**Kick-off: agricultural sensing rover**

An agricultural research group wants to map fields and glasshouse rows by sound and camera. Their rover will drive half a metre, stop, listen at three headings and drive on. They need one working rover for next season. Plan for one a year.

**Carries**
- Up to 3.6 kg of aimed sensors, at least 400 mm above the ground.
- First set: an ultrasonic speaker (65 mm flange, 47 mm cut-out) between two microphones (36 mm heads, 100 mm between centres), and a small colour camera.
- The group's amplifier, 272 x 202 x 51 mm and 2.5 kg.
- Computer, network, radio link and satellite positioning.

**Aim:** 60° to either side, 40° up and 90° down. Keep the sensors level through 20° of side lean. A 60° swing may take 1.5 s.

**Ground**
- At most 900 mm long, 550 mm wide and 900 mm high, sensors level and facing ahead.
- 60 mm ground clearance.
- Turn round inside a 1.2 m circle.
- At least 0.8 m/s on the level.
- Slopes of 15° up or down and 10° across, holding still with the power off.
- Light rain, dust, 0 to 35 °C.

**Handling**
- Two people lift it: 40 kg at most.
- Two hours' work per charge.
- One press, or loss of the computer or radio, must stop it within 0.5 m on the level. The computer stays on.
- People will lean on the rear equipment with 200 N. A branch may pull sideways at the antenna support's top with 90 N.

**Cost:** €15,000 for parts and outside work, without the group's own sonar equipment.

We have a general workshop with machining, welding and assembly. Local firms cast, mould, print, coat, cut sheet and build circuit boards, and the usual catalogues supply the rest.

## Design

## What the slope and the headland ask

I size the drives at 40 kg, or 392 N.

- **Climbing 15°:** 392 x sin 15° = 102 N, plus about 38 N of rolling drag on soil, makes 140 N.
- **Turning:** a 1.2 m circle hardly exceeds the permitted length, so the rover must turn about its own middle.
- **Sensors:** 3.6 kg on a slope pulls at every aiming axis that isn't balanced.

| Question | Chosen | Rejected, and why |
|---|---|---|
| Traction | Four driven wheels | Two driven wheels and castors: with half the weight on the drive and friction of 0.7, they pull 133 N of the 140 N needed |
| Turning | Skid steering | Steered front wheels: 30° of mean lock on a 380 mm wheelbase needs a circle of at least 1.8 m |
| Aiming | Three motorised axes | Pan and tilt alone can't level the microphones on a side slope |
| Hull | Folded, welded sheet | A moulded shell: one rover can't repay its tool within €15,000 |

## Wheels that can scrub round

The wheelbase is 380 mm and the track 398 mm. In a turn on the spot the tyres slide sideways: 0.7 x 392 N x 0.19 m = 52 N m. Four wheels acting 199 mm from the centreline need 65 N each, or 8.3 N m at the 127 mm tyre radius.

Each wheel has a 24 V, 60 W brushed motor with a 49:1 planetary gearbox. It gives 0.159 x 49 x 0.8 = 6.2 N m rated and 12 N m peak. Climbing takes 140 / 4 x 0.127 = 4.4 N m, so only turning draws on the peak. At 440°/s the rover runs at 0.98 m/s. Catalogue gearmotors also serve the cost aim.

The gearbox should carry torque only. Two 6004 bearings, 18 mm between centres, take the wheel load in a turned housing. If two wheels carry the rover over a bump at three times its weight, each takes 590 N. The wheel's middle lies 41 mm from the inner bearing, so the outer one sees 590 x 41 / 18 = 1.3 kN, under its static rating of about 5 kN. A sideways skid under that load would add 0.7 x 590 x 127 / 18 = 2.9 kN, which leaves little margin, so a wider bearing spacing has to be worked out.

The gearbox shaft is keyed into the axle's hollow end, and a bonded collar closes the slotted wall there.

## Stopping without power

Each motor has a spring-applied 0.08 N m brake. Together they hold 4 x 0.08 x 49 / 0.127 = 123 N, more than the slope's 102 N. From 0.98 m/s, 123 N stops 40 kg in about 0.16 m, before closing delay and rotor inertia are added.

The stop button, or the computer's watchdog, opens the drive contactor, closes the brakes and frees the gimbal motors. The computer also lets the watchdog's contact go when the radio falls silent. The computer is fed from ahead of the contactor and stays on.

## Aiming 3.6 kg with small motors

Three equal direct-drive motors turn pan, roll and tilt. There is no gear noise near the microphones and no backlash. Each gives 0.6 N m rated and 1.2 N m peak.

That is enough only for a balanced load. The tilt axis lies 102 mm ahead of the pan axis; on a 15° slope the payload alone would pull 3.6 x 9.81 x sin 15° x 0.102 = 0.93 N m about pan. About tilt, 17 mm of imbalance uses up the rated torque. So:

- the post slides 14 mm forward and 52 mm back on the pan arm;
- the crossbars move up the uprights, and the cheeks move along the crossbars;
- the head slides 24 mm fore and aft in a dovetail.

With an estimated 0.15 kg m² on the pan axis, 0.6 N m and the 90°/s limit give a 60° swing in about 1 s.

Dowels end each motor's travel 2° beyond its range. The microphones sit 9 mm below the speaker: their centres are then 50.8 mm from its own, just over the 50.5 mm that the two round flanges need.

## Nose, hull and tail

The amplifier stands upright across the nose, where its 272 mm width fits between the tyres' inner faces, 316 mm apart. The battery lies low in the middle, under a tray that lifts through a hatch. The tray's rear posts stand ahead of the rear motors, so it reaches 110 mm past them; the 0.6 kg there pulls 0.4 N m, under 2 MPa in its folded edges.

A filtered fan blows in at the tail, and air leaves through the lid and the cable tunnel. Those openings total about 2,100 mm². With the filter I allow for only a third of the fan's free flow, still to be tested: 20 m³/h, which 100 W would warm by 15 K.

The rear box stands on a shelf with two gussets. A 200 N hand at the box's middle, 87 mm from the shelf's upright leg, puts 6.6 MPa into their roots. At the box's rear corner, 167 mm out, the nearer one takes 1.22 times the load: 31 MPa, against about 65 MPa at yield beside a weld.

The antenna mast is 20 x 20 x 2 mm square tube. A 90 N pull 207 mm above its upper screw gives 19 N m, or 24 MPa through the drilled section, against about 170 MPa at yield.

## How one rover gets made

| Pieces | Material | Process and its demand |
|---|---|---|
| Hull, decks, lid, shelf, rear box | Aluminium 5052-H32, mostly 1.5 to 3 mm | Laser, fold, TIG weld, powder coat; simple bends |
| Battery and equipment trays | 5052-H32, 1.5 mm | Laser and fold |
| Bearing housings, gimbal housings | 6061-T6 | Turned; related seats in one chucking |
| Gimbal arms, clamps, slides | 6061-T6 | Milled from block; corners to suit cutters |
| Gimbal motor spindles | 7075-T6 | Turned, hollow for leads |
| Axles, hubs, collars, spacers | Steel C45 | Turned; axle seats ground |
| Split rims | Steel DC01, 1.2 mm | Spun |
| Mast, cage tubes, head frame | 6063-T6 | Sawn to length, most of them drilled |
| Rain cap, box lid, cases, speaker holder | PA12 | Powder-printed, no tool |
| Pads, gasket, deck strips | Foam, EPDM | Laser-cut, self-adhesive |
| Four kinds of circuit board | FR4 | Etched and assembled |

Tyres, bearings, gearmotors, the gimbal motors' stators and rotors, battery, computer, converters, radios and the printed sign are bought.

## Current and moving leads

The 25.6 V, 15 Ah battery feeds a 30 A fuse. Rated drive and electronics draw about 20 A. The gimbal has its own 14.8 V pack.

Gimbal leads run through the 10 mm spindle bores. The microphone and camera leads form an outside bundle with a loop for each axis; with the heading encoder's leg, it limits pan to 90° each way.

## Building and opening it

The hull is welded, coated and fitted out first. Each drive is built aside and enters from outside. Battery and tray go in through the hatch, then come wheels, lid, tail equipment and gimbal. The head slides in near the end and gets its catch screw.

The pan arm stands over the lid, so reaching the tray takes more than the lid's eight screws.

## Check against the brief

| Target | Verdict |
|---|---|
| Length, width, height | Met: about 770, 480 and 740 mm, leads included |
| Clearance 60 mm | Met: 69 mm under the floor screws |
| 1.2 m turning circle | Met: 0.92 m swept |
| 0.8 m/s | Met: 0.98 m/s |
| 15° climb and hold | Met by calculation at 40 kg; soil grip to be tested |
| 10° across | Standing met: to tip, its weight would have to lie 0.199 / tan 10° = 1.1 m up, above the whole rover; grip to be tested |
| Aim and levelling | Met: pan 90° each way, 45° up, 120° down, roll 25° each way |
| 60° in 1.5 s | About 1 s estimated; to be tested |
| 3.6 kg payload | Motors suffice when balanced, which takes the post's whole 52 mm back, with no reserve; to be tested with the payload weighed |
| Sensor height 400 mm | Met: speaker 558, microphones 549 and the lens's lower edge 451 mm when level; about 420 mm at the lowest aim |
| Sensors, amplifier, computer, network, radio and positioning | Met: each has its place |
| 40 kg | 30 kg estimated, perhaps 34; to be weighed |
| Two hours | 384 Wh allows 190 W on average, and the gimbal's 50 Wh 25 W; both packs to be tested |
| Stop within 0.5 m | To be tested with delay and rotor inertia, for which 0.34 m or 0.35 s is left, the radio's time-out included; the computer stays on |
| 200 N and 90 N loads | Strength met in gussets (31 MPa at worst, of 65) and mast (24 MPa, of 170); the screwed joints are to be tested, and the sag of the box's 3 mm printed lid worked out. Standing firm on the level met by calculation: 48 N m against 59 at the tail, where weighing must confirm the 59, and 45 against about 66 at the mast. Missed on a 15° climb, where the hand tips the rover |
| Rain, dust, 35 °C | To be tested; the hull is ventilated, not sealed, and its units must bear 15 K on top of the 35 °C |
| €15,000 | Not costed; folded sheet, printed covers, catalogue drives and one common gimbal motor serve it |

Standing firm sets the rear axle's place and the mast's height, because people will lean on the tail and a branch could pull the rover over on to someone. At 30 kg, or 294 N:

- With both axles 170 mm from the middle, and the weight midway between them, a hand on the box's rear edge would pull 200 x 0.28 = 56 N m against 294 x 0.17 = 50 N m and lift the front wheels. The rear axle therefore stands 40 mm further back: 200 x 0.24 = 48 N m meets 294 x 0.20 = 59 N m, with 10 mm taken off for the drives that stand back too. Weighing must confirm that the weight lies at least 0.17 m ahead of the rear axle. Turning on the spot takes 8.3 N m a wheel for it, still within the peak.
- A mast as high as the head, 728 mm, would let the branch pull 90 x 0.728 = 66 N m, about what tips the rover. The mast ends 500 mm above the ground, where the branch pulls only 90 x 0.5 = 45 N m. The head hides more of the sky there, so satellite reception has to be tested.

Both sums are for level ground. On a 15° climb, with the box's lid 0.4 m up, the hand's share grows to 200 x (0.24 x cos 15° + 0.4 x sin 15°) = 67 N m and tips the rover, so a sign on the box's lid forbids leaning on slopes. The miss stays open: support wheels behind the rear axle must be added, or the group asked whether leaning can be kept to level ground. The branch's pull across a 10° slope has to be worked out from the weighed centre of gravity, then tested.

Three more weak spots remain to be mended. The gimbal has no brakes and goes limp without power, so it needs a parking lock. Its many milled pieces are the main cost risk, and need quotes before release. After rebalancing, the lens can graze the heading encoder's cap if the post goes back before the crossbars go up, so tilt must be swung by hand at both ends of roll, throughout the pan range, before power. A taller roll post should end that; its length is still to be calculated.

design.py (build123d, millimetres) builds the pieces and their assembly, and ends with product, the parts list, where each made piece names the folder of its shop programs. Its other words: bodies: what moves as one, the first standing still; joins: how the copies of a body hold; joints: a tree, each at 0 in the pose drawn; holds_by: the pair that keeps a setting, or hand, or load; stops: copies that meet at the end of a range; rolls: how it runs on the floor; cables: drawn only; order: each copy with the way it comes from, and how far; show: about six seconds of the product at work; along: threaded on before the wire is fixed; yearly: how many are made in a year; spec: the ratings, loads, sizes and flows of such a product; drives: what moves each axis; tools: tool points with their payload. Part 1 of 5:

FILE: design.py
"""A four-wheel skid-steer rover with a sonar head on an upturned three-axis gimbal.

The robot looks toward -y and its left is +x. The origin lies on the floor between the axles.
"""
import math
from copy import deepcopy
from typing import NamedTuple

from build123d import *


X, Y, Z = Vector(1, 0, 0), Vector(0, 1, 0), Vector(0, 0, 1)
SIDES = (-1, 1)  # right, left
BASED = (Align.CENTER, Align.CENTER, Align.MIN)
PITCH = {3: 0.5, 4: 0.7, 5: 0.8, 6: 1.0, 6.35: 1.27, 8: 1.25}  # 6.35: 1/4-20 UNC camera screw
CLEAR = {3: 3.4, 4: 4.5, 5: 5.5, 6: 6.6, 6.35: 7}
CLINCH = {3: (4.2, 6.3, 1.5), 4: (5.4, 7.9, 2), 5: (6.4, 8.7, 2)}  # shank, body, height
PILOT = 2.3  # for 2.9 tapping screws in PA12
BOND, TUBE_BOND = 0.04, 0.2  # play of a bonded round seat: turned, and on drawn tube
PRINT_PLAY = 0.25  # a side, where a printed piece fits another
PANEL_HOLE = 22.3  # 22 mm panel standard


def sin(angle):
    return math.sin(math.radians(angle))


def cos(angle):
    return math.cos(math.radians(angle))


def tan(angle):
    return math.tan(math.radians(angle))


def ring_of(diameter, count, start=45):
    """Points on a pitch circle."""
    return [(diameter / 2 * cos(start + 360 * k / count), diameter / 2 * sin(start + 360 * k / count)) for k in range(count)]


def corners(half_x, half_y, centre=(0, 0)):
    return [(centre[0] + i * half_x, centre[1] + j * half_y) for i in SIDES for j in SIDES]


class Bore(NamedTuple):
    """A hole from its mouth. thread: tapped so deep, d being the thread's size. end: through, point or flat."""
    at: tuple
    along: Vector
    d: float
    depth: float
    thread: float = 0
    end: str = "through"
    sink: tuple = ()  # counterbore: diameter, depth
    lead: float = 0  # chamfer at the mouth
    fit: bool = False  # reamed or bored

    @property
    def drill(self):
        return round(self.d - PITCH[self.d], 1) if self.thread else self.d

    def seat(self, above=0.0):
        """Where the screw in this hole bears, or a face so far above the mouth."""
        down = self.sink[1] if self.sink else 0
        return Location(Plane(Vector(self.at) + self.along * (down - above), z_dir=-self.along))


def tapped(at, along, d, thread):
    """A blind tapped hole, drilled three pitches deeper than its thread."""
    return Bore(at, along, d, math.ceil(thread + 3 * PITCH[d]), thread, "point")


# ---- Hull: 3 mm aluminium, welded
HULL_T, HULL_BEND = 3, 3
HULL_IN = 144  # half width inside
HULL_OUT = HULL_IN + HULL_T
DECK_HALF = HULL_OUT + HULL_T
NOSE_Y, RIDGE_Y, TAIL_Y = -246, -63, 280
FLOOR_Z, DECK_Z = 72, 305
NOSE_CHIN, TAIL_CHIN = 38, 50
DECK_SLOPE = 11
SKIRT_Z = (178, 218, 252)  # lower edge at the nose, the ridge and the tail
HATCH_HALF, HATCH_Y = 124, (-35, 256)
FRONT_DECK = Pos(0, RIDGE_Y, DECK_Z) * Rot(DECK_SLOPE, 0, 0)
NOSE_Z = DECK_Z - (RIDGE_Y - NOSE_Y) * tan(DECK_SLOPE)
HULL_LINE = [(NOSE_Y, FLOOR_Z + NOSE_CHIN), (NOSE_Y + NOSE_CHIN, FLOOR_Z), (TAIL_Y - TAIL_CHIN, FLOOR_Z), (TAIL_Y, FLOOR_Z + TAIL_CHIN)]
STEP_HALF, STEP_Z, STEP_END = 50, 326, -44
STRIP_SIZE, STRIP_X, STRIP_Y = (19, 116, 2), (-127, -94), -80  # on the front deck
TAPE_SIZE, TAPE_X, TAPE_Y = (18, 160, 2), 63, -86
DECK_SOCKETS = {"Head socket": (112, -122), "Gimbal socket": (0, -66)}  # on the front deck
SIDE_WINDOWS, SIDE_LAP = [(-228, -158), (-146, -75), (-50, 50), (62, 160), (172, 262)], 12  # behind the skirts
DRAINS = [(s * 60, s * 185) for s in SIDES]  # in the floor

# ---- Lid: 2 mm aluminium, welded
LID_T, LID_BEND, LID_HALF = 2, 2, 146
LID_FRONT, LID_REAR, LID_SLOPE = -60, 278, 50
LID_Z = (343, 376)  # top at the front and at the rear
GASKET_T, GASKET_W = 5, 5
LID_FOOT = DECK_Z + 3.4  # squeezes the gasket by a third
LID_LIP = LID_FOOT + LID_T * cos(LID_SLOPE)
LID_LINE = [(LID_FRONT, LID_LIP), (LID_FRONT + (LID_Z[0] - LID_LIP) / tan(LID_SLOPE), LID_Z[0]), (LID_REAR, LID_Z[1]), (LID_REAR, LID_FOOT)]
ROOF = Pos(0, LID_REAR, LID_Z[1]) * Rot(math.degrees(math.atan2(LID_Z[1] - LID_Z[0], LID_REAR - LID_LINE[1][0])), 0, 0)
GUTTER_T, GUTTER_BEND, GUTTER_LINE = 1.5, 2, [(LID_REAR - LID_T, 348), (240, 352), (240, 363)]
BLOCK_L, BLOCK_H, BLOCK_T, BLOCK_TOE = 42, 26, 15, 7
BLOCK_Y = LID_FRONT + LID_T / sin(LID_SLOPE) + (DECK_Z + BLOCK_TOE - LID_LIP) / tan(LID_SLOPE)
BLOCK_REAR_X = 62
BLOCK_SCREWS = [(20, 9), (33, 18)]
BLOCK_NOSE = (8 * cos(LID_SLOPE), BLOCK_TOE + 8 * sin(LID_SLOPE))
BLOCK_HOLES = [*(Bore((u, v, BLOCK_T), -Z, 4, BLOCK_T, BLOCK_T) for u, v in BLOCK_SCREWS),
               tapped((*BLOCK_NOSE, BLOCK_T / 2), Vector(sin(LID_SLOPE), -cos(LID_SLOPE), 0), 4, 7)]

# ---- Wheel drive: z runs outward along the axle from the hull's side
TYRE_R, TYRE_HALF, TREAD_DEPTH, TREAD_PITCHES = 127, 41, 3, 30
AXLE_Y, AXLE_Z = {-1: -170, 1: 210}, TYRE_R  # front, rear: further back, against a hand that leans on the tail
WHEEL_MID = 52
RIM_T, RIM_BEND, RIM_SEAT = 1.2, 4, 51  # 4 inch rim
RIM_LINE = [(16.2, 0), (42, 0), (RIM_SEAT, 12), (RIM_SEAT, 25), (66, 33)]
VALVE_D, VALVE_HOLE, VALVE_L, VALVE_THREAD = 7.7, 8.5, 24, 6  # Schrader 8V1, in the rim's slope between the tyre's beads
VALVE_AT, VALVE_WAY = (46.8, 0, 6.4), Vector(-4, 0, 3).normalized()
HUB_FACE, HUB_BOLTS = WHEEL_MID - RIM_T, ring_of(50, 4)
HUB_BACK, HUB_END = 44.5, 70
RIM_GRIP, RIM_PLATE_T = 39.5, 3  # hub and plate pinch both rim halves out to their bend, against the air's 2 kN at 1.5 bar
AXLE_D, STUB_D = 20, 12
WHEEL_BEARING, WHEEL_BEARING_Z = (AXLE_D, 42, 12), (5, 23)  # 6004-2RS
CARTRIDGE_D, CARTRIDGE_BACK, CARTRIDGE_FLANGE = 62, -16, 6
CARTRIDGE_BOLTS, PLATE_BOLTS = ring_of(76, 4), ring_of(54, 4, 0)
GEARBOX_FACE, GEARBOX_BOLTS, GEARBOX_PILOT = CARTRIDGE_BACK - 5, ring_of(35, 4), 25  # 42 mm planetary gearbox
GEARMOTOR_L, GEAR_RATIO = 124, 49
SEAL_SIZE, SEAL_Z = (25, 35, 7), 36
QUILL_Z, QUILL_D, QUILL_DEPTH, COLLAR_L = -13, 16, 14, 12  # the gearbox's shaft is keyed into the axle's hollow end
HUB_KEY = (6, 18, 57, AXLE_D / 2 - 3.5)  # DIN 6885 A: width, length, middle, floor of the keyway
MOTOR_KEY = (4, 12, GEARBOX_FACE + 13, STUB_D / 2 - 2.5)
CARTRIDGE_PROFILE = [(23.5, CARTRIDGE_BACK), (30.5, CARTRIDGE_BACK), (31, -15.5), (31, 0), (43.5, 0), (44, 0.5), (44, 5.5), (43.5, 6), (25, 6), (25, 42.5), (24.5, 43),
                     (17.5, 43), (17.5, 35), (21, 35), (21, 0), (23, -2), (23, -15.5)]
CARTRIDGE_GROOVE = (44.5, 3.15, 5)  # DIN 472: diameter, from, to
CARTRIDGE_HOLES = [*(Bore((x, y, CARTRIDGE_FLANGE), -Z, CLEAR[5], CARTRIDGE_FLANGE) for x, y in CARTRIDGE_BOLTS),
                   *(tapped((x, y, CARTRIDGE_BACK), Z, 3, 8) for x, y in PLATE_BOLTS)]
PLATE_PROFILE = [(12.5, GEARBOX_FACE), (30.5, GEARBOX_FACE), (31, -20.5), (31, CARTRIDGE_BACK), (22.98, CARTRIDGE_BACK), (22.98, -14.5), (22.5, -14), (12.5, -14)]
PLATE_HOLES = [*(Bore((x, y, GEARBOX_FACE), Z, CLEAR[3], 5) for x, y in PLATE_BOLTS), *(Bore((x, y, -14), -Z, CLEAR[4], 7) for x, y in GEARBOX_BOLTS)]
AXLE_SEAT, AXLE_LAND = (AXLE_D + 0.01) / 2, SEAL_SIZE[0] / 2  # ground: k5 for the bearings, and the seal's land
AXLE_PROFILE = [(0, QUILL_Z + QUILL_DEPTH), (STUB_D / 2, QUILL_Z + QUILL_DEPTH), (STUB_D / 2, QUILL_Z + 0.5), (6.5, QUILL_Z), (7.5, QUILL_Z), (QUILL_D / 2, QUILL_Z + 0.5),
                (QUILL_D / 2, QUILL_Z + COLLAR_L), (9.5, QUILL_Z + COLLAR_L), (AXLE_SEAT, QUILL_Z + COLLAR_L + 0.5), (AXLE_SEAT, 35), (AXLE_LAND, 35), (AXLE_LAND, 43.5), (12, HUB_BACK),
                (9.99, HUB_BACK), (9.99, 69), (9.5, 69.5), (0, 69.5)]
AXLE_GROOVE = (19, 3.7, 5)  # DIN 471
AXLE_HOLES = [tapped((0, 0, 69.5), -Z, 8, 16), Bore((0, 0, QUILL_Z), Z, 11, 52, end="point")]  # drilled for lightness
SPACER_PROFILE = [(10.1, 0), (13, 0), (13, 6), (10.1, 6)]
COLLAR_SEAT = (QUILL_D + BOND) / 2
COLLAR_PROFILE = [(8.5, 0), (10.2, 0), (10.5, 0.3), (10.5, COLLAR_L - 0.3), (10.2, COLLAR_L), (8.5, COLLAR_L), (COLLAR_SEAT, COLLAR_L - 0.5), (COLLAR_SEAT, 0.5)]
HUB_PROFILE = [(10.5, HUB_BACK), (30, HUB_BACK), (33.5, HUB_FACE - 2.5), (RIM_GRIP, HUB_FACE - 2.5), (RIM_GRIP, HUB_FACE - 0.5), (RIM_GRIP - 0.5, HUB_FACE), (16, HUB_FACE),
               (16, HUB_END - 0.5), (15.5, HUB_END), (10.5, HUB_END), (10, HUB_END - 0.5), (10, HUB_BACK + 0.5)]
HUB_HOLES = [*(Bore((x, y, HUB_FACE), -Z, 6, HUB_FACE - HUB_BACK, HUB_FACE - HUB_BACK) for x, y in HUB_BOLTS),
             *(Bore((x, y, HUB_FACE), -Z, 12, HUB_FACE - HUB_BACK) for x, y in ring_of(46, 4, 0))]  # lightening holes
HUB_KEYWAY = (6, 12.8)  # width, from the axis
RIM_HOLES = [Bore((x, y, RIM_T), -Z, CLEAR[6], RIM_T) for x, y in HUB_BOLTS]
VALVE_HOLES = [Bore(VALVE_AT, VALVE_WAY, VALVE_HOLE, RIM_T + 0.5)]

# ---- Inside the hull
HULL_BED = FLOOR_Z + HULL_T
TRAY_T, TRAY_BEND = 1.5, 2
BATTERY_SIZE, BATTERY_Y = (180, 150, 115), 45
BATTERY_TOP = HULL_BED + TRAY_T + BATTERY_SIZE[2]
STRAP_W, STRAP_HALF, STRAP_SCREWS = 50, 118, corners(109, 14, (0, BATTERY_Y))
PAD_T, PAD_FITTED, TRAY_LIP = 3, 2, 25
POSTS, POST_L = corners(106, 72.5, (0, 57.5)), 140  # the rear pair stands ahead of the rear motors
POST_PROFILE = [(0, 0), (4.5, 0), (5, 0.5), (5, POST_L - 0.5), (4.5, POST_L), (0, POST_L)]
POST_HOLES = [tapped((0, 0, 0), Z, 5, 12), tapped((0, 0, POST_L), -Z, 5, 12)]
TRAY_Z, TRAY_HALF, TRAY_Y = HULL_BED + POST_L + TRAY_T, 120, (-30, 240)
DAMPER_H, STANDOFF_H, BOARD_T = 5, 8, 1.6
UNITS = {  # centre on the tray, size, half spacing of the M3 feet
    "Computer": ((-56, 50), (112, 112, 46), (47, 47)),
    "Signal converter": ((58, 62), (90, 127, 36), (36, 52)),
    "Computer converter": ((34, 166), (48, 56, 22), (18, 20)),
    "Amplifier converter": ((88, 166), (48, 56, 22), (18, 20)),
    "Contactor": ((22, 219), (44, 34, 40), (16, 10)),
    "Main fuse": ((78, 222), (40, 22, 18), (14, 5)),
    "Fuse block": ((-50, 222), (88, 32, 24), (38, 10))}
WAY_PITCH, WAY_FEED, WAY_LOAD = 17, 8, -8  # each way's fuse lies between its feed terminal, at the rear, and its load terminal
FUSE_WAYS = {name: WAY_PITCH * (2 - k) for k, name in enumerate(("left driver", "right driver", "power board", "charger", "router"))}  # x of the ways for 15, 15, 10, 10 and 2 A
MINUS_BAR = {name: WAY_PITCH * (2 - k / 2) for k, name in enumerate(("converter", "power board", "battery", "charger", "right driver", "left driver", "router"))}  # x of its terminals
MINUS_W, MINUS_H, MINUS_TERMINAL = 10, 12, 7
MINUS_Y = (UNITS["Fuse block"][1][1] + MINUS_W) / 2
POWER_BOARD, POWER_AT, POWER_HOLES = (96, 90), (-49, 156), corners(43, 40)
POWER_PLUGS = {"supply": (28, 37), "stop": (9, 37), "coil": (-7, 37), "enable": (-25, 37), "computer": (28, -17), "amplifier": (8, -17), "ears": (-22, -17),
               **{name: (10 * k - 32, -38) for k, name in enumerate(("brake 1", "brake 2", "brake 3", "brake 4", "run", "precharge", "fan"))}}
DRIVER_SIZE, DRIVER_AT, DRIVER_FEET = (74, 52, 17), (95, 178), (32, 20)  # y and z on the hull's side
DRIVER_PLUG_X = 20  # the supply's plug; the USB plug lies opposite
PANEL_Z = 185  # the inner plugs and leads pass under the equipment tray
ISOLATOR_AT, CHARGE_AT = (88, PANEL_Z), (40, PANEL_Z)  # x and z on the tail
TAIL_SOCKETS, PLUG_H = {"Network socket": (-122, PANEL_Z), "Tail socket": (-86, PANEL_Z)}, 20
FAN_AT, FAN_SIZE, FAN_SCREWS, FAN_FILTER_T = (-25, 178), (80, 25, 76), corners(35.75, 35.75), 6  # 80 mm fan standard: side, depth, opening

# ---- Amplifier, rear box, router and mast
AMP_HALF, AMP_DEPTH, AMP_H, AMP_Z = 136, 51, 202, 133
AMP_BACK, AMP_FACE_HALF, AMP_CHAMFER = NOSE_Y - HULL_T, 106, 23
AMP_SCREW_X, AMP_SCREW_Z = 100, (155, 245)
BRACKET_HALF, BRACKET_FOOT, BRACKET_LEG, BRACKET_REACH = 12, 122, 30, 12  # its screws lie at that height on the nose, and so far up the deck
DECK_L = (RIDGE_Y - NOSE_Y) / cos(DECK_SLOPE)
BRACKET_SEATS = [*(Pos(s * AMP_SCREW_X, NOSE_Y, BRACKET_FOOT) * Rot(90, 0, 0) for s in SIDES), *(FRONT_DECK * Pos(s * AMP_SCREW_X, BRACKET_LEG - DECK_L) for s in SIDES)]
AMP_LEADS, AMP_LEAD_Z, GRIP_Y = {20: 5.5, -20: 4}, AMP_Z + 166, (-197, -189)  # x and diameter of the supply and signal cables
GRIP_SCREWS = [(s * 36, sum(GRIP_Y) / 2) for s in SIDES]
AMP_WAIST, AMP_RIBS, AMP_RIB_PITCH = 116, 9, 11.5
SHELF_Z, SHELF_X, SHELF_END, SHELF_DROP = 295, (-138, 38), 440, 58
GUSSET_X, GUSSET_L = (-115, 12), 135  # under the shelf
SHELF_SCREWS = [(x, 280) for x in (-122, -74, -26, 22)]  # x and z on the tail
BOX_AT, BOX_SIZE, BOX_T = (-50, 370), (184, 160, 101), 1.5
BOX_FEET = corners(70, 52)
BOX_CABLES, BOX_HOLE = (-45, 52), 20  # the only way in, in the floor; plugs pass it before its slit grommet goes in
STOP_AT, STOP_POD = (134, -53), 48  # beside the box's lid, facing up
BOX_LID_Z, BOX_LID_DROP, BOX_LID_WALL, BOX_LID_PLAY = 405, 48, 3.2, 0.6
BOX_LID_SCREWS = [(x, 368) for x in (-50, 50)]
SIGN_SIZE, SIGN_AT = (120, 20, 1), (BOX_AT[0], 433)  # on the box's lid, behind the router
BOX_UNITS = {"Satellite receiver": ((30, 0), (56, 76, 24), (21, 30)), "Radio modem": ((-36, -12), (44, 70, 20), (15, 27))}
ROUTER_AT, ROUTER_SIZE = (-50, 358), (184, 120, 24)
ANTENNA_L, ANTENNA_PITCH, ANTENNA_LEAN = 180, 74, 3
ANTENNA_X, ANTENNA_Z = [k * ANTENNA_PITCH for k in (-1, 0, 1)], 13
TRIPOD_AT, TRIPOD_H, TRIPOD_FEET = (-58, 372), 46, [(-54, 30), (0, -60), (54, 30)]
MAST_AT, MAST_W, MAST_WALL, MAST_Z = (135, TAIL_Y + 10), 20, 2, (245, 500)  # so low that a branch can't pull the robot over on level ground
MAST_SCREWS = (253, 293)
TAIL_NUTS = [*SHELF_SCREWS, *((MAST_AT[0], z) for z in MAST_SCREWS)]
MAST_HOLES = [hole for z in MAST_SCREWS for hole in (Bore((0, MAST_W / 2, z - MAST_Z[0]), -Y, 10, MAST_WALL), Bore((0, -MAST_W / 2, z - MAST_Z[0]), Y, CLEAR[5], MAST_WALL))]
TIP_AT, TIP_D, TIP_L, TIP_SEAT = (4, -23), 16, 66, -2  # from the mast's top
FILTER_AT, FILTER_COVER = (-6, -220), (56, 42, 20)
CLIP_BASE, CLIP_BORE, CLIP_Z = 16, 9, 6  # for the head's cables

# ---- Gimbal motor, three of one size: z runs toward the output from the housing's face
MOTOR_D, MOTOR_BACK, MOTOR_PILOT, MOTOR_NOSE = 68, -32, 44, 11
MOTOR_FRONT_BOLTS, MOTOR_REAR_BOLTS, SHIELD_BOLTS, NOSE_BOLTS = ring_of(58, 4), ring_of(60, 4), ring_of(60, 2, 0), ring_of(18, 4)
FRONT_BEARING, REAR_BEARING, REAR_BEARING_Z = (25, 37, 7), (17, 30, 7), -33  # 6805-2RS and 6903-2RS
WAVE_WASHER, WAVE_ROOM = (31, 36.5, 0.4), 1  # bore, outside, thickness; it loads both bearings with about 100 N
STATOR, ROTOR, STATOR_Z = (38, 52, 16), (26, 37, 14), -23.5  # frameless; the front bearing passes its bore with 0.5 a side
NOSE_D, CABLE_BORE, REAR_PILOT = FRONT_BEARING[0], 10, 53
HOUSING_END, SHIELD_END, SPINDLE_END = -27, -35, -40.5
STOP_R, STOP_PIN, STOP_GROOVE, OVERRUN = 29.5, (4, 12), (5, 3.5), 2  # a dowel ends each axis's travel so many degrees beyond its range
STATOR_SEAT, REAR_SPIGOT = (STATOR[1] + BOND) / 2, (REAR_PILOT - 0.1) / 2
HOUSING_PROFILE = [(15.5, 2.5), (21.5, 2.5), (21.98, 2), (21.98, 0), (33.5, 0), (34, -0.5), (34, -26.5), (33.5, HOUSING_END), (26.5, HOUSING_END), (STATOR_SEAT, -26.5),
                   (STATOR_SEAT, -7.5), (24, -7.5), (24, -7), (19, -7), (18.5, -6.5), (18.5, WAVE_ROOM), (15.5, WAVE_ROOM)]
HOUSING_HOLES = [*(tapped((x, y, 0), -Z, 3, 6) for x, y in MOTOR_FRONT_BOLTS), *(tapped((x, y, HOUSING_END), Z, 3, 8) for x, y in MOTOR_REAR_BOLTS + SHIELD_BOLTS),
                 Bore((STOP_R, 0, 0), -Z, STOP_PIN[0], 7, end="point", fit=True)]
SHIELD_PROFILE = [(23.5, -24), (25.6, -24), (26, -24.4), (26, HOUSING_END), (33.5, HOUSING_END), (34, -27.5), (34, -31.5), (33.5, MOTOR_BACK), (REAR_SPIGOT, MOTOR_BACK), (REAR_SPIGOT, -34.6),
                  (26, SHIELD_END), (13, SHIELD_END), (13, REAR_BEARING_Z), (15, REAR_BEARING_Z), (15, -26.4), (15.4, -26), (23.5, -26)]
ENCODER_R, ENCODER_HOLES, ENCODER_Z = (12.5, 25), [(s * 19 * cos(35), 19 * sin(35)) for s in SIDES], SHIELD_END - 0.5
LEAD_AT, ENCODER_PLUG = (0, -20), (-18.5, -2)  # where the stator's leads and the encoder's leave
COVER_BOLTS = ring_of(59, 3, 90)
SHIELD_HOLES = [*(Bore((x, y, MOTOR_BACK), Z, CLEAR[3], 5, sink=(6, 3.2)) for x, y in SHIELD_BOLTS), *(Bore((x, y, MOTOR_BACK), Z, CLEAR[3], 5) for x, y in MOTOR_REAR_BOLTS),
                *(Bore((x, y, MOTOR_BACK), Z, 3, 5, 5) for x, y in COVER_BOLTS), *(Bore((x, y, SHIELD_END), Z, 3, 9, 9) for x, y in ENCODER_HOLES), Bore((*LEAD_AT, SHIELD_END), Z, 6, 9)]
ROTOR_SEAT = (ROTOR[0] - BOND) / 2
SPINDLE_PROFILE = [(5, MOTOR_NOSE), (12, MOTOR_NOSE), (12.49, 10.5), (12.49, 0.5), (12.505, 0), (12.505, -7), (14, -7), (14, -8.5), (ROTOR_SEAT, -8.5), (ROTOR_SEAT, -22.5),
                   (12.5, -23), (9.8, -23), (9.8, -26), (8.505, -26), (8.505, SPINDLE_END + 0.5), (8, SPINDLE_END), (5, SPINDLE_END)]
SPINDLE_HOLES = [tapped((x, y, MOTOR_NOSE), -Z, 3, 7) for x, y in NOSE_BOLTS]
MAGNET, MAGNET_Z = (17 + BOND, 24, 6), SPINDLE_END  # flush with the spindle's end, its middle level with the encoder's chip
COVER_H, COVER_NOTCH = 12, (7, 8.5)
COVER_PROFILE = [(27, 0), (33, 0), (33, -7.5), (32.5, -8), (32.5, -11.5), (32, -COVER_H), (25, -COVER_H), (25, -11.5), (0, -11.5), (0, -9.5), (26.5, -9.5), (26.5, -0.5)]
COVER_HOLES = [Bore((x, y, -COVER_H), Z, CLEAR[3], COVER_H) for x, y in COVER_BOLTS]

# ---- Pan: sizes from the pan axis, heights from the floor
PAN_Y, PAN_POSE, ROLL_POSE = -128, -7, 3
PAN_RANGE, ROLL_RANGE, TILT_RANGE = 90, 25, (-45, 120)  # + looks down
ADAPTER_X, ADAPTER_Y, ADAPTER_T = (-48, 54), (-58, 38), 12
ADAPTER_TOP = STEP_Z + ADAPTER_T
ADAPTER_SCREWS = corners(34, 36, (0, -10))
LEG_AT, LEG_SIZE, LEG_TOP, LEG_SCREWS = (47, -27), (14, 18), 396, [(47, -11), (47, -43)]
ADAPTER_HOLES = [Bore((0, 0, ADAPTER_T), -Z, REAR_PILOT, 7, end="flat", lead=0.4, fit=True),
                 *(Bore((x, y, ADAPTER_T), -Z, CLEAR[5], ADAPTER_T, sink=(10, 5.5)) for x, y in ADAPTER_SCREWS),
                 *(Bore((x, y, 0), Z, CLEAR[3], ADAPTER_T, sink=(6, 3.5)) for x, y in MOTOR_REAR_BOLTS),
                 *(Bore((x, y, ADAPTER_T), -Z, 3, ADAPTER_T, ADAPTER_T) for x, y in LEG_SCREWS), Bore((0, 0, ADAPTER_T - 7), -Z, 50, ADAPTER_T - 7)]
PAN_FACE = ADAPTER_TOP - MOTOR_BACK
ARM_Z, ARM_H, ARM_HALF, ARM_END, ARM_HUB = PAN_FACE + 3, 18, 14, 205, MOTOR_D
ARM_TOP, NOSE_WEB = ARM_Z + ARM_H, 4
STUB_SCREWS = ring_of(37, 2, 0)
ARM_HOLES = [Bore((0, 0, 0), Z, NOSE_D, 8, end="flat", lead=0.5, fit=True), Bore((0, 0, 8 + NOSE_WEB), -Z, CABLE_BORE, NOSE_WEB),
             Bore((0, 0, ARM_H), -Z, 26, ARM_H - 8 - NOSE_WEB, end="flat", lead=0.4, fit=True),
             *(Bore((x, y, 8 + NOSE_WEB), -Z, CLEAR[3], NOSE_WEB) for x, y in NOSE_BOLTS), *(tapped((x, y, ARM_H), -Z, 3, 7) for x, y in STUB_SCREWS)]
CUP_BEARING, CUP_BEARING_Z = (8, 16, 5), 15  # 688-2RS; it centres the heading encoder on the pan axis
STUB_SHOULDER = 8  # the ring magnet stands on it
STUB_NECK = STUB_SHOULDER + MAGNET[2]
STUB_PROFILE = [(0, -1.5), (12.6, -1.5), (12.98, -1.1), (12.98, 0), (22.5, 0), (23, 0.5), (23, 2), (10, 2), (10, STUB_SHOULDER), (8.5, STUB_SHOULDER), (8.5, STUB_NECK - 0.5),
                (8, STUB_NECK), (5, STUB_NECK), (5, CUP_BEARING_Z), (4.003, CUP_BEARING_Z), (4.003, 20), (3.5, 20.5), (0, 20.5)]
STUB_HOLES = [Bore((x, y, 2), -Z, CLEAR[3], 2) for x, y in STUB_SCREWS]
CUP_D, CUP_Z, CUP_BOARD, CUP_SCREWS = 61, (ARM_TOP + 1, 417), ARM_TOP + 13.6, ring_of(40, 2, 90)
CUP_SEAT = Bore((0, 0, ARM_TOP + CUP_BEARING_Z), Z, CUP_BEARING[1] + BOND, CUP_BEARING[2], end="flat", lead=0.5, fit=True)
CAP_T, CAP_SCREWS = 10, [(LEG_AT[0], LEG_AT[1] + y) for y in (-4.5, 4.5)]
GIMBAL_Y, GIMBAL_Z = -102, 595  # where roll and tilt cross

# ---- Yoke: sizes from the point where roll and tilt cross
YOKE_IN, YOKE_T, YOKE_FRONT, YOKE_BACK, YOKE_HALF_H = 128, 20, 164, 182, 19
YOKE_HUB, YOKE_BOSS, YOKE_REBATE, RING_T = 48, 4, 2, 7
YOKE_END, YOKE_TAPER = YOKE_IN + YOKE_REBATE, (122, 10)  # the arms thin from there, by so much
YOKE_SCREWS = [((YOKE_FRONT + YOKE_BACK) / 2, z) for z in (-11, 11)]
ROLL_NOSE = YOKE_BACK - 4
ROLL_FACE = ROLL_NOSE + MOTOR_NOSE
TRUSS_X, TRUSS_RIB, TRUSS_DEPTH = (22, 114), 4, 13
YOKE_BAR_HOLES = [Bore((0, YOKE_BACK + YOKE_BOSS, 0), -Y, NOSE_D, 8, end="flat", lead=0.5, fit=True), Bore((0, ROLL_NOSE - NOSE_WEB, 0), Y, CABLE_BORE, NOSE_WEB),
                  *(Bore((x, ROLL_NOSE - NOSE_WEB, z), Y, CLEAR[3], NOSE_WEB) for x, z in NOSE_BOLTS),
                  *(tapped((s * YOKE_END, y, z), X * -s, 4, 10) for s in SIDES for y, z in YOKE_SCREWS)]
YOKE_ARM_SCREWS = [Bore((y, z, YOKE_T), -Z, CLEAR[4], YOKE_T - YOKE_REBATE, sink=(8, YOKE_T - 6)) for y, z in YOKE_SCREWS]
NECK_HALF = 12.5  # of the tilt hub, which meets a dowel with either flank
NECK_LEAD = math.degrees(math.asin((NECK_HALF + STOP_PIN[0] / 2) / STOP_R))
TILT_STOPS = [(-STOP_R * sin(angle), -STOP_R * cos(angle)) for angle in (end + s * (OVERRUN + NECK_LEAD) for s, end in zip(SIDES, TILT_RANGE))]
LUG_R, LUG_ANGLE, LUG_H = 39, 170, 12
LUG_AT = (LUG_R * cos(LUG_ANGLE), LUG_R * sin(LUG_ANGLE))
MOTOR_ARM_HOLES = [Bore((0, 0, RING_T), -Z, MOTOR_PILOT, RING_T, lead=0.4, fit=True), *(Bore((x, y, 0), Z, CLEAR[3], RING_T, sink=(6, 4)) for x, y in MOTOR_FRONT_BOLTS), *YOKE_ARM_SCREWS,
                   Bore((*LUG_AT, LUG_H), -Z, 3, LUG_H, LUG_H)]
TILT_STOP_HOLES = [Bore((x, y, 0), Z, STOP_PIN[0], RING_T, fit=True) for x, y in TILT_STOPS]
IDLER_D, IDLER_Z, IDLER_BOLTS = 52, 3, ring_of(45, 3, 0)
IDLER_ARM_HOLES = [Bore((0, 0, YOKE_T), -Z, FRONT_BEARING[1], YOKE_T - IDLER_Z, end="flat", lead=0.5, fit=True), Bore((0, 0, IDLER_Z), -Z, 33, IDLER_Z),
                   *(tapped((x, y, YOKE_T), -Z, 3, 10) for x, y in IDLER_BOLTS), *YOKE_ARM_SCREWS]
IDLER_PROFILE = [(5, -4), (12, -4), (12.49, -3.5), (12.49, 2.5), (12.505, 3), (12.505, 10), (14, 10), (14, 12), (13.5, 12.5), (5, 12.5)]
IDLER_HOLES = [tapped((x, y, -4), Z, 3, 7) for x, y in NOSE_BOLTS]
IDLER_END = 33
IDLER_CAP_PROFILE = [(16.5, 10), (18, 10), (18.45, 10.5), (18.45, YOKE_T), (26, YOKE_T), (26, IDLER_END - 1), (25, IDLER_END), (5, IDLER_END), (5, 13.5), (16.5, 13.5)]
IDLER_CAP_HOLES = [Bore((x, y, IDLER_END), -Z, CLEAR[3], IDLER_END - YOKE_T) for x, y in IDLER_BOLTS]

# ---- Post, with the gimbal's controller and battery behind it
PILLAR_Y, PILLAR_T, PILLAR_HALF, PILLAR_HEAD_T = GIMBAL_Y + ROLL_FACE - MOTOR_BACK, 28, 20, 18
PILLAR_MID, PILLAR_BACK = PILLAR_Y + PILLAR_T / 2, PILLAR_Y + PILLAR_T
FORK_Z, FORK_SCREW_Z, PILLAR_CABLE_Z = ARM_Z - 11, ARM_Z - 5, 416
PILLAR_FEET, PILLAR_TRAVEL = [PILLAR_MID + y for y in (-8, 8)], (-14, 52)  # all the way back, it balances the rated load
DOCK_SIZE, DOCK_Z, DOCK_WALL = (58, 18, 156), 402, 2.5
DOCK_MID = DOCK_Z + DOCK_SIZE[2] / 2
DOCK_SCREWS, DOCK_LID_SCREWS = corners(14, 42), corners(24.5, 73)  # from the dock's middle
CONTROL_BOARD, CONTROL_HOLES = (50, 110), corners(20, 50)
DOCK_BOARD, DOCK_WAY, DOCK_T = 8.5, 66, 4.5
CONTROL_PLUGS = {"roll stator": (-10.5, 48), "tilt stator": (7.5, 48), "roll encoder": (-19.5, 24), "tilt encoder": (19.5, 24), "sensor": (19.5, 4),
                 "pan stator": (9, -48), "battery": (-6, -48), "link": (-19.5, -38), "pan encoder": (19.5, -24)}
PACK_SIZE, PACK_FOOT = (58, 28, 146), 4 - DOCK_SIZE[2] / 2
RAIL_END, CONTACT_SIZE, BLADE_X, BLADE_L = 28, (14, 8), 4, 10  # the contact block closes the rail's upper end
LATCH_ROOT, LATCH_W, LATCH_T, LATCH_BARB = 52, 10, 1.6, 1.5  # it bends by 0.8 % under 3 N
PILLAR_HEAD, PILLAR_WAY = PILLAR_Y + PILLAR_HEAD_T, 46
PILLAR_HOLES = [Bore((0, PILLAR_Y, GIMBAL_Z), Y, REAR_PILOT, 10, end="flat", lead=0.4, fit=True),
                *(Bore((x, PILLAR_HEAD, GIMBAL_Z + z), -Y, CLEAR[3], PILLAR_HEAD_T, sink=(6, 3.5)) for x, z in MOTOR_REAR_BOLTS),
                *(tapped((x, PILLAR_HEAD, GIMBAL_Z + z), -Y, 3, 6) for x, z in COVER_BOLTS), Bore((0, PILLAR_Y + 10, GIMBAL_Z), Y, PILLAR_WAY, PILLAR_HEAD_T - 8),
                Bore((0, PILLAR_Y, PILLAR_CABLE_Z), Y, 10, PILLAR_T - 14),
                *(tapped((x, PILLAR_BACK, DOCK_MID + z), -Y, 3, 7) for x, z in DOCK_SCREWS),
                *(tapped((0, y, ARM_TOP), Z, 4, 9) for y in PILLAR_FEET),
                *(Bore((s * PILLAR_HALF, PILLAR_MID, FORK_SCREW_Z), X * -s, CLEAR[3], PILLAR_HALF - ARM_HALF) for s in SIDES)]

# ---- Cage
CAGE_X, UPRIGHT_D, UPRIGHT_Z, TUBE_WALL = 114, 20, (14, 134), 1.5
BAR_D, BAR_Y, BAR_Z, BAR_HALF = 15, 19, 74, 102
TILT_HUB_HALF, TILT_HUB_R, TILT_HUB_TOP, NECK_SCREW_Z = 13, 15, 30, 20
TILT_HUB_HOLES = [Bore((TILT_HUB_HALF, 0, 0), -X, NOSE_D, 3, end="flat", lead=0.4, fit=True), Bore((10, 0, 0), -X, CABLE_BORE, NOSE_WEB),
                  *(Bore((10, y, z), -X, CLEAR[3], NOSE_WEB) for y, z in NOSE_BOLTS),
                  Bore((0, 0, TILT_HUB_TOP), -Z, UPRIGHT_D + TUBE_BOND, TILT_HUB_TOP - UPRIGHT_Z[0], end="flat", lead=0.4, fit=True)]
NECK_HOLES = [Bore((0, s * NECK_HALF, NECK_SCREW_Z), Y * -s, 3, 3, 3) for s in SIDES]
UPRIGHT_HOLES = [Bore((0, s * UPRIGHT_D / 2, NECK_SCREW_Z - UPRIGHT_Z[0]), Y * -s, CLEAR[3], TUBE_WALL + 0.5) for s in SIDES]
EAR, SLIT, CAM_R, CAM_THROW, BARREL_D = 5, 1.5, 5.5, 0.5, 6
CAM_WASHER = (3.2, 8, 2)  # acetal
CAM_STAND = CAM_WASHER[2] + CAM_R + CAM_THROW  # from the ear to the pivot; each lever's screw ends 2 past that, inside its barrel nut
LEVER_SLOT = (-2, 3.5)  # the screw's way: its floor, its width
CLAMP_R, CLAMP_H, CHEEK_R, CHEEK_T, CHEEK_X = 13, 22, 11, 10, 32
EAR_SCREW, EAR_END = 5, 10.5  # beyond the ring
CLAMP_HOLES = [Bore((0, 0, CLAMP_H / 2), -Z, UPRIGHT_D + 0.1, CLAMP_H, lead=0.4, fit=True), Bore((CLAMP_R + EAR_SCREW, EAR, 0), -Y, CLEAR[3], 2 * EAR),
               *(Bore((-26, s * BAR_Y, 0), X, BAR_D + TUBE_BOND, 26 - CAGE_X + BAR_HALF, end="flat", lead=0.4, fit=True) for s in SIDES)]
SADDLE_Z, SADDLE_HALF = (36, 50), (42, 31)
CHEEK_FEET = (-22, 22)
CHEEK_HOLES = [*(Bore((s * BAR_Y, BAR_Z, CHEEK_T), -Z, BAR_D + play, CHEEK_T, lead=0.3, fit=True) for s, play in zip(SIDES, (0.1, 0.2))),  # one clamps, one guides
               Bore((-EAR - BAR_Y, BAR_Z + CHEEK_R + EAR_SCREW, CHEEK_T / 2), X, CLEAR[3], 2 * EAR), *(tapped((y, SADDLE_Z[1], CHEEK_T / 2), Y, 3, 7) for y in CHEEK_FEET)]
DOVETAIL_HALF, DOVETAIL_H, DOVETAIL_ANGLE, DOVETAIL_PLAY, LOCK_Z = 24, 8, 60, 0.08, 41
IMU_BOARD, IMU_HOLES, IMU_PLUGS = (40, 30), corners(15, 10), {"gimbal": (15, 0), "receiver": (0, 10)}
BOW_X, BOW_Z, BOW_Y, BOW_SCREWS = 30, 58, (-59, -39), (-13, 13)  # 15 mm LWS camera rods, 60 between centres
BOW_EYE, ROD_BORE = 11, 15.1
CATCH_Y, SLIDE_TRAVEL = 2, (-2, 22)  # a screw's tip runs in a closed notch of the slide, and stops it before the lens can reach the yoke
SADDLE_HOLES = [*(Bore((s * (CHEEK_X + CHEEK_T / 2), y, SADDLE_Z[0]), Z, CLEAR[3], SADDLE_Z[1] - SADDLE_Z[0], sink=(6, 4)) for s in SIDES for y in CHEEK_FEET),
                *(Bore((x, y, SADDLE_Z[1]), -Z, 3, 6, 6) for x, y in IMU_HOLES), Bore((-SADDLE_HALF[0], 0, LOCK_Z), X, 4, 21, 21),
                Bore((SADDLE_HALF[0], CATCH_Y, LOCK_Z), -X, 4, 21, 21), *(tapped((x, -SADDLE_HALF[1], 47), Y, 3, 7) for x in BOW_SCREWS)]
BOW_HOLES = [*(Bore((s * BOW_X, BOW_Y[0], BOW_Z), Y, ROD_BORE, BOW_Y[1] - BOW_Y[0], lead=0.5) for s in SIDES),
             *(Bore((x, BOW_Y[0], 47), Y, CLEAR[3], -SADDLE_HALF[1] - BOW_Y[0], sink=(6, 14)) for x in BOW_SCREWS)]
ROD_HOLES = [Bore((s * (BOW_X + BOW_EYE), sum(BOW_Y) / 2, BOW_Z), X * -s, 3, 4, 4) for s in SIDES]
CASE_TOP, RECEIVER_SIZE, LOCK_L, IMU_LIFT = 97, (74, 43, 15), 25, 3

# ---- Sonar head
FRAME_HALF, FRAME_Z, FRAME_Y, FRAME_T = 82, (-98, 14), (-4, 30), 10
FRAME_MID, FRAME_W = sum(FRAME_Y) / 2, FRAME_Y[1] - FRAME_Y[0]
STILE_L, FRAME_SCREWS, PLATE_SCREWS = FRAME_Z[1] - FRAME_Z[0] - 2 * FRAME_T, (-11, 11), (22, 70)
RISER_H, SLIDE_Y, SLIDE_SCREWS = 14, (-26, 44), (-18, 18)
SLIDE_Z = FRAME_Z[1] + RISER_H
SLIDE_TOP = SADDLE_Z[0] + DOVETAIL_H - 0.5
SLIDE_LAND = DOVETAIL_HALF - 3
SLIDE_HOLES = [Bore((x * 0.7, FRAME_MID, SLIDE_TOP), -Z, CLEAR[6.35], SLIDE_TOP - SLIDE_Z, sink=(11, 7)) for x in SLIDE_SCREWS]
RISER_HOLES = [Bore((hole.at[0], 0, RISER_H), -Z, CLEAR[6.35], RISER_H) for hole in SLIDE_HOLES]
CAMERA_AT, CAMERA_SIZE, CAMERA_FEET = (53, 22, -118), (40, 36, 40), (-10, 10)
RAIL_CORNERS = [Bore((s * (FRAME_HALF - FRAME_T / 2), y, FRAME_T), -Z, CLEAR[3], FRAME_T) for s in SIDES for y in FRAME_SCREWS]
TOP_RAIL_HOLES = [*RAIL_CORNERS, *(Bore((hole.at[0], 0, 0), Z, 6.35, FRAME_T, FRAME_T) for hole in SLIDE_HOLES)]
LOW_RAIL_HOLES = [*RAIL_CORNERS, *(Bore((CAMERA_AT[0] + x, FRAME_MID - CAMERA_AT[1], 0), Z, CLEAR[3], FRAME_T) for x in CAMERA_FEET)]
STILE_HOLES = [*(tapped((x, y, FRAME_T / 2), X * way, 3, 7) for x, way in ((0, 1), (STILE_L, -1)) for y in FRAME_SCREWS),
               *(tapped((x, s * FRAME_W / 2, FRAME_T / 2), Y * -s, 3, 7) for s in SIDES for x in PLATE_SCREWS)]
HEAD_T = 2
HEAD_SCREWS = [(s * (FRAME_HALF - FRAME_T / 2), FRAME_Z[0] + FRAME_T + z) for s in SIDES for z in PLATE_SCREWS]
FACE_HALF, FACE_Z, FACE_Y = 69, (-78, 0), (-28, FRAME_Y[0] - HEAD_T)
FACE_SCREWS = [(-60, -10), (60, -10), (-28, -71), (28, -71)]
VISOR_X, VISOR_Y, VISOR_T = 28, -58, 4
SPEAKER_Z, SPEAKER_D, SPEAKER_CUTOUT, SPEAKER_SCREWS = -37, 65, 47, ring_of(55, 3, 90)
EAR_X, EAR_Z, EAR_D, EAR_BODY = 50, -46, 36, 30  # the ears stand either side of the speaker's flange, 64 mm clear of each other
HEAD_OUTLETS, OUTLET_D = [(-EAR_X, EAR_Z), (0, SPEAKER_Z), (EAR_X, EAR_Z)], 16


# ======== Features that many pieces share
def outline(points):
    """A flat face through (x, y) or (x, y, corner radius) points."""
    runs = []
    for k, point in enumerate(points):
        here, radius = Vector(*point[:2]), point[2] if len(point) > 2 else 0
        back, on = ((Vector(*points[i % len(points)][:2]) - here).normalized() for i in (k - 1, k + 1))
        half = back.get_angle(on) / 2
        reach = radius / tan(half)
        runs.append([here + back * reach, here + (back + on).normalized() * (radius / sin(half) - radius), here + on * reach] if radius else [here])
    edges = []
    for run, following in zip(runs, runs[1:] + runs[:1]):
        edges += [Edge.make_three_point_arc(*run)] if len(run) > 1 else []
        edges += [Edge.make_line(run[-1], following[0])] if (run[-1] - following[0]).length > 1e-6 else []
    face = Face(Wire(edges))
    return face if face.normal_at().Z > 0 else -face

def folded(line, thickness, radius):
    """The section of a bent sheet. The metal lies left of the line."""
    ways = [(Vector(*b) - Vector(*a)).normalized() for a, b in zip(line, line[1:])]
    near, far = [], []
    for point, before, after in zip(line, ways[:1] + ways, ways + ways[-1:]):
        turn = before.cross(after).Z
        other = Vector(*point) + Z.cross(before + after) * (thickness / (1 + before.dot(after)))
        bent = abs(turn) > 1e-6
        near.append((*point, bent * (radius + thickness * (turn > 0))))
        far.append((other.X, other.Y, bent * (radius + thickness * (turn < 0))))
    return outline(near + far[::-1])


def channel(half, legs, thickness, radius, top=0):
    """The section of a channel that opens downward."""
    return folded([(half, top - legs), (half, top), (-half, top), (-half, top - legs)], thickness, radius)


def along_x(face, start, end, mode=Mode.ADD):
    """Extrudes a face drawn in y and z."""
    extrude(Plane.YZ.offset(start) * face, end - start, dir=X, mode=mode)


def along_y(face, start, end, mode=Mode.ADD):
    """Extrudes a face drawn in x and z."""
    extrude(Plane.XZ.offset(-start) * face, end - start, dir=Y, mode=mode)


def along_z(face, start, end, mode=Mode.ADD):
    extrude(Plane.XY.offset(start) * face, end - start, dir=Z, mode=mode)


def panel(u0, u1, v0, v1, radius=0):
    return outline([(u0, v0, radius), (u1, v0, radius), (u1, v1, radius), (u0, v1, radius)])


def disc(diameter, u=0, v=0):
    return Pos(u, v) * Face(Wire.make_circle(diameter / 2))


def rod(start, end, diameter, mode=Mode.ADD):
    way = Vector(end) - Vector(start)
    add(Solid.make_cylinder(diameter / 2, way.length, Plane(start, z_dir=way)), mode=mode)


def turned(profile, mode=Mode.ADD):
    """Revolves (radius, z) points about z."""
    revolve(Plane.XZ * outline(profile), Axis.Z, mode=mode)


def bore(holes):
    """Cuts the holes, each with its counterbore, lead-in, thread and drill point."""
    cutters = []
    for hole in holes:
        radius, core = hole.d / 2, hole.drill / 2
        mouth = [(hole.sink[0] / 2, 0), (hole.sink[0] / 2, hole.sink[1]), (radius, hole.sink[1])] if hole.sink else [(radius + hole.lead, 0), (radius, hole.lead)] if hole.lead else [(radius, 0)]
        shaft = [(radius, hole.thread), (core, hole.thread), (core, hole.depth)] if 0 < hole.thread < hole.depth else [(radius, hole.depth)]
        tip = hole.depth + (hole.end == "point") * core / tan(59)
        cutters.append(Plane(hole.at, z_dir=hole.along) * Solid.revolve(Plane.XZ * outline([(0, 0), *mouth, *shaft, (0, tip)]), 360, Axis.Z))
    add(cutters, mode=Mode.SUBTRACT)


def pierce(points, along, diameter, depth):
    bore([Bore(point, along, diameter, depth) for point in points])


def stop_groove(reach):
    """The arc in which a motor's dowel runs, so many degrees each way from +x."""
    half = reach + OVERRUN - math.degrees((STOP_GROOVE[0] - STOP_PIN[0]) / 2 / STOP_R)
    with BuildSketch(mode=Mode.PRIVATE) as groove:
        SlotArc(Edge.make_circle(STOP_R, Plane.XY, -half, half), STOP_GROOVE[0])
    return groove.face()


def key_outline(key):
    width, length, middle, _ = key
    return panel(-width / 2, width / 2, middle - length / 2, middle + length / 2, width / 2)


# ======== Hull
def make_hull_floor():
    """Nose, floor and tail in one bent strip."""
    nose_top = NOSE_Z - HULL_T / cos(DECK_SLOPE)
    with BuildPart() as floor:
        along_x(folded([(NOSE_Y, nose_top), *HULL_LINE, (TAIL_Y, DECK_Z - HULL_T)], HULL_T, HULL_BEND), -HULL_IN, HULL_IN)
        pierce([(x, y, FLOOR_Z) for x, y in POSTS + STRAP_SCREWS + DRAINS], Z, CLEAR[5], HULL_T)
        pierce([(s * AMP_SCREW_X, NOSE_Y, z) for s in SIDES for z in AMP_SCREW_Z], Y, 9, HULL_T)  # the heads of the amplifier's screws locate it
        pierce([seat.position for seat in BRACKET_SEATS[:2]], Y, CLINCH[5][0], HULL_T)
        for places, diameter in ((TAIL_NUTS, CLINCH[5][0]), ([ISOLATOR_AT, CHARGE_AT, *TAIL_SOCKETS.values()], PANEL_HOLE),
                                 ([FAN_AT], FAN_SIZE[2]), ([(FAN_AT[0] + x, FAN_AT[1] + z) for x, z in FAN_SCREWS], CLEAR[4])):
            pierce([(x, TAIL_Y, z) for x, z in places], -Y, diameter, HULL_T)
    return floor.part


def make_hull_side():
    """Drawn flat: x along the robot, y up. Its top stays clear of the deck's bend."""
    below = HULL_T + HULL_BEND + 0.1

    def height(y, nose, ridge, tail):
        return ridge + (y - RIDGE_Y) * ((nose - ridge) / (NOSE_Y - RIDGE_Y) if y < RIDGE_Y else (tail - ridge) / (TAIL_Y - RIDGE_Y))
    with BuildPart() as side:
        along_z(outline([(NOSE_Y, NOSE_Z - below), *((y, z, HULL_BEND + HULL_T) for y, z in HULL_LINE), (TAIL_Y, DECK_Z - below), (RIDGE_Y, DECK_Z - below)]), 0, HULL_T)
        for end in SIDES:
            pierce([(AXLE_Y[end], AXLE_Z, 0)], Z, CARTRIDGE_D + 0.4, HULL_T)
            pierce([(AXLE_Y[end] + u, AXLE_Z + v, 0) for u, v in CARTRIDGE_BOLTS], Z, CLINCH[5][0], HULL_T)
        pierce([(u, v, 0) for u, v in corners(*DRIVER_FEET, DRIVER_AT)], Z, CLEAR[3], HULL_T)
        for ends in SIDE_WINDOWS:
            along_z(outline([*((y, height(y, *SKIRT_Z) + SIDE_LAP, 6) for y in ends), *((y, height(y, NOSE_Z, DECK_Z, DECK_Z) - below - SIDE_LAP, 6) for y in ends[::-1])]), 0, HULL_T, Mode.SUBTRACT)
    return side.part


def make_rear_deck():
    with BuildPart() as deck:
        along_y(channel(DECK_HALF, DECK_Z - SKIRT_Z[1], HULL_T, HULL_BEND, DECK_Z), RIDGE_Y, TAIL_Y)
        along_x(outline([(RIDGE_Y, SKIRT_Z[1]), (TAIL_Y, SKIRT_Z[1]), (TAIL_Y, SKIRT_Z[2])]), -DECK_HALF, DECK_HALF, Mode.SUBTRACT)
        along_z(panel(-HATCH_HALF, HATCH_HALF, *HATCH_Y, 8), DECK_Z - HULL_T, DECK_Z, Mode.SUBTRACT)  # hatch
    return deck.part


def make_front_deck():
    """Drawn level, from the ridge forward; the skirts' ends stand upright once it slopes."""
    def level(y, z):
        point = (FRONT_DECK.inverse() * Pos(0, y, z)).position
        return point.Y, point.Z
    bend = HULL_T + HULL_BEND
    ridge, nose = -bend * tan(DECK_SLOPE), level(NOSE_Y, NOSE_Z)[0]
    with BuildPart() as deck:
        along_y(channel(DECK_HALF, 120, HULL_T, HULL_BEND), -240, 0)
        along_x(outline([(ridge, 0), (nose, 0), (nose, -bend), level(NOSE_Y, SKIRT_Z[0]), level(RIDGE_Y, SKIRT_Z[1]), (ridge, -bend)]), -DECK_HALF, DECK_HALF, Mode.INTERSECT)
        pierce([(x, y, 0) for x, y in DECK_SOCKETS.values()], -Z, PANEL_HOLE, HULL_T)
        for s in SIDES:  # for the amplifier's brackets: a nut, and room for their bend
            pierce([(s * AMP_SCREW_X, BRACKET_LEG - DECK_L, 0)], -Z, CLINCH[5][0], HULL_T)
            along_z(Pos(s * AMP_SCREW_X, nose) * panel(-BRACKET_HALF - 1, BRACKET_HALF + 1, -2, 2), -HULL_T, 0, Mode.SUBTRACT)
    return deck.part


def make_gimbal_step():
    """A tunnel on the front deck: it carries the gimbal and leads cables under the lid."""
    with BuildPart() as step:
        along_y(channel(STEP_HALF, STEP_Z - NOSE_Z, HULL_T, HULL_BEND, STEP_Z), NOSE_Y, STEP_END)
        along_x(outline([(NOSE_Y, NOSE_Z), (STEP_END, NOSE_Z), (STEP_END, DECK_Z), (RIDGE_Y, DECK_Z)]), -STEP_HALF, STEP_HALF, Mode.SUBTRACT)
        pierce([(0, PAN_Y, STEP_Z)], -Z, 50, HULL_T)
        pierce([(x, PAN_Y + y, STEP_Z) for x, y in ADAPTER_SCREWS], -Z, CLINCH[5][0], HULL_T)
        pierce([(x, y, STEP_Z) for x, y in GRIP_SCREWS], -Z, 3.2, HULL_T)
    return step.part


def make_lid_block():
    """Tacked to the deck with the lid screwed on as its jig."""
    with BuildPart() as block:
        along_z(outline([(0, 0), (BLOCK_L, 0), (BLOCK_L, BLOCK_H, 3), ((BLOCK_H - BLOCK_TOE) / tan(LID_SLOPE), BLOCK_H), (0, BLOCK_TOE)]), 0, BLOCK_T)
        bore(BLOCK_HOLES)
    return block.part


BLOCK_PLACES = [*(Location(Plane((x, BLOCK_Y, DECK_Z), x_dir=Y, z_dir=X)) for x in (LID_T - LID_HALF, LID_HALF - LID_T - BLOCK_T)),
                Location(Plane((BLOCK_REAR_X, LID_REAR - LID_T, DECK_Z), x_dir=X, z_dir=-Y))]
LID_END_SCREWS = [*(place * BLOCK_HOLES[2].seat(LID_T) for place in BLOCK_PLACES[:2]),
                  *(Location(Plane((BLOCK_REAR_X + u, LID_REAR, DECK_Z + v), z_dir=Y)) for u, v in BLOCK_SCREWS)]


def make_lid_top():
    half = LID_HALF - LID_T
    with BuildPart() as top:
        along_x(folded(LID_LINE[::-1], LID_T, LID_BEND), -half, half)
        slope = Plane((0, LID_FRONT, LID_LIP), x_dir=X, z_dir=(0, -sin(LID_SLOPE), cos(LID_SLOPE)))
        notch = (STEP_Z + 3 - LID_LIP) / sin(LID_SLOPE)
        extrude(slope * panel(-STEP_HALF - 1, STEP_HALF + 1, -5, notch, 2), -LID_T, mode=Mode.SUBTRACT)
        bore([Bore(place.position, -Plane(place).z_dir, CLEAR[4], LID_T) for place in LID_END_SCREWS])
        for s in SIDES:  # air slots
            extrude(ROOF * Pos(s * 97, -20) * panel(-36, 36, -1.5, 1.5, 1.5), -LID_T, mode=Mode.SUBTRACT)
            along_y(Pos(s * 50, GUTTER_LINE[0][1]) * panel(-36, 36, 0, 5, 1.5), LID_REAR - LID_T, LID_REAR, Mode.SUBTRACT)  # the gutter's outlets
    return top.part


def make_lid_gutter():
    """Catches what falls through the air slots and leads it out at the back; air passes over its lip."""
    with BuildPart() as gutter:
        along_x(folded(GUTTER_LINE, GUTTER_T, GUTTER_BEND), LID_T - LID_HALF, LID_HALF - LID_T)
    return gutter.part


def make_lid_side():
    """Drawn flat: x along the robot, y up."""
    toe = (LID_FRONT + LID_T * sin(LID_SLOPE), LID_FOOT)
    with BuildPart() as side:
        along_z(outline([toe, LID_LINE[0], *((*point, LID_BEND + LID_T) for point in LID_LINE[1:3]), LID_LINE[3]]), 0, LID_T)
        pierce([(BLOCK_Y + u, DECK_Z + v, 0) for u, v in BLOCK_SCREWS], Z, CLEAR[4], LID_T)
    return side.part


def make_lid_gasket():
    """A foam frame under the lid's edge, against dust and rattle. The hull isn't sealed: the fan blows in at the tail, and the air leaves by the lid's slots and the step."""
    inside = LID_HALF - LID_T
    with BuildPart() as gasket:
        along_z(panel(-inside - GASKET_W, inside + GASKET_W, LID_FRONT - 2, TAIL_Y, 3), 0, GASKET_T)
        along_z(panel(-inside, inside, LID_FRONT + GASKET_W - 1.5, LID_REAR - LID_T), 0, GASKET_T, Mode.SUBTRACT)
        along_z(panel(-STEP_HALF - 0.5, STEP_HALF + 0.5, RIDGE_Y, STEP_END), 0, GASKET_T, Mode.SUBTRACT)
    return gasket.part


def make_pad(size):
    """A strip of rubber, foam or plastic."""
    with BuildPart() as pad:
        along_z(panel(-size[0] / 2, size[0] / 2, -size[1] / 2, size[1] / 2, 1.5), 0, size[2])
    return pad.part


def make_deck_strip():
    return make_pad(STRIP_SIZE)


def make_step_strip():
    return make_pad(TAPE_SIZE)


# ======== Wheel drive
def make_bearing_housing():
    diameter, start, end = CARTRIDGE_GROOVE
    with BuildPart() as housing:
        turned(CARTRIDGE_PROFILE)
        along_z(disc(diameter), start, end, Mode.SUBTRACT)
        bore(CARTRIDGE_HOLES)
    return housing.part


def make_turned(profile, holes=()):
    """A plain turned piece with its holes."""
    with BuildPart() as piece:
        turned(profile)
        if holes:
            bore(holes)
    return piece.part


def make_motor_plate():
    return make_turned(PLATE_PROFILE, PLATE_HOLES)


def make_bearing_spacer():
    return make_turned(SPACER_PROFILE)


def make_axle():
    (diameter, start, end), width = AXLE_GROOVE, MOTOR_KEY[0]
    with BuildPart() as axle:
        turned(AXLE_PROFILE)
        turned([(diameter / 2, start), (AXLE_D, start), (AXLE_D, end), (diameter / 2, end)], Mode.SUBTRACT)
        along_x(key_outline(HUB_KEY), HUB_KEY[3], AXLE_D, Mode.SUBTRACT)
        along_x(panel(-width / 2, width / 2, QUILL_Z - width, QUILL_Z + QUILL_DEPTH - 1, width / 2), 0, AXLE_D, Mode.SUBTRACT)
        bore(AXLE_HOLES)
    return axle.part


def make_axle_collar():
    """Bonded over the axle's slotted end, it keeps the slot from spreading and the key in its keyway."""
    return make_turned(COLLAR_PROFILE)


def make_hub():
    width, depth = HUB_KEYWAY
    with BuildPart() as hub:
        turned(HUB_PROFILE)
        along_z(panel(0, depth, -width / 2, width / 2), HUB_BACK, HUB_END, Mode.SUBTRACT)
        bore(HUB_HOLES)
    return hub.part
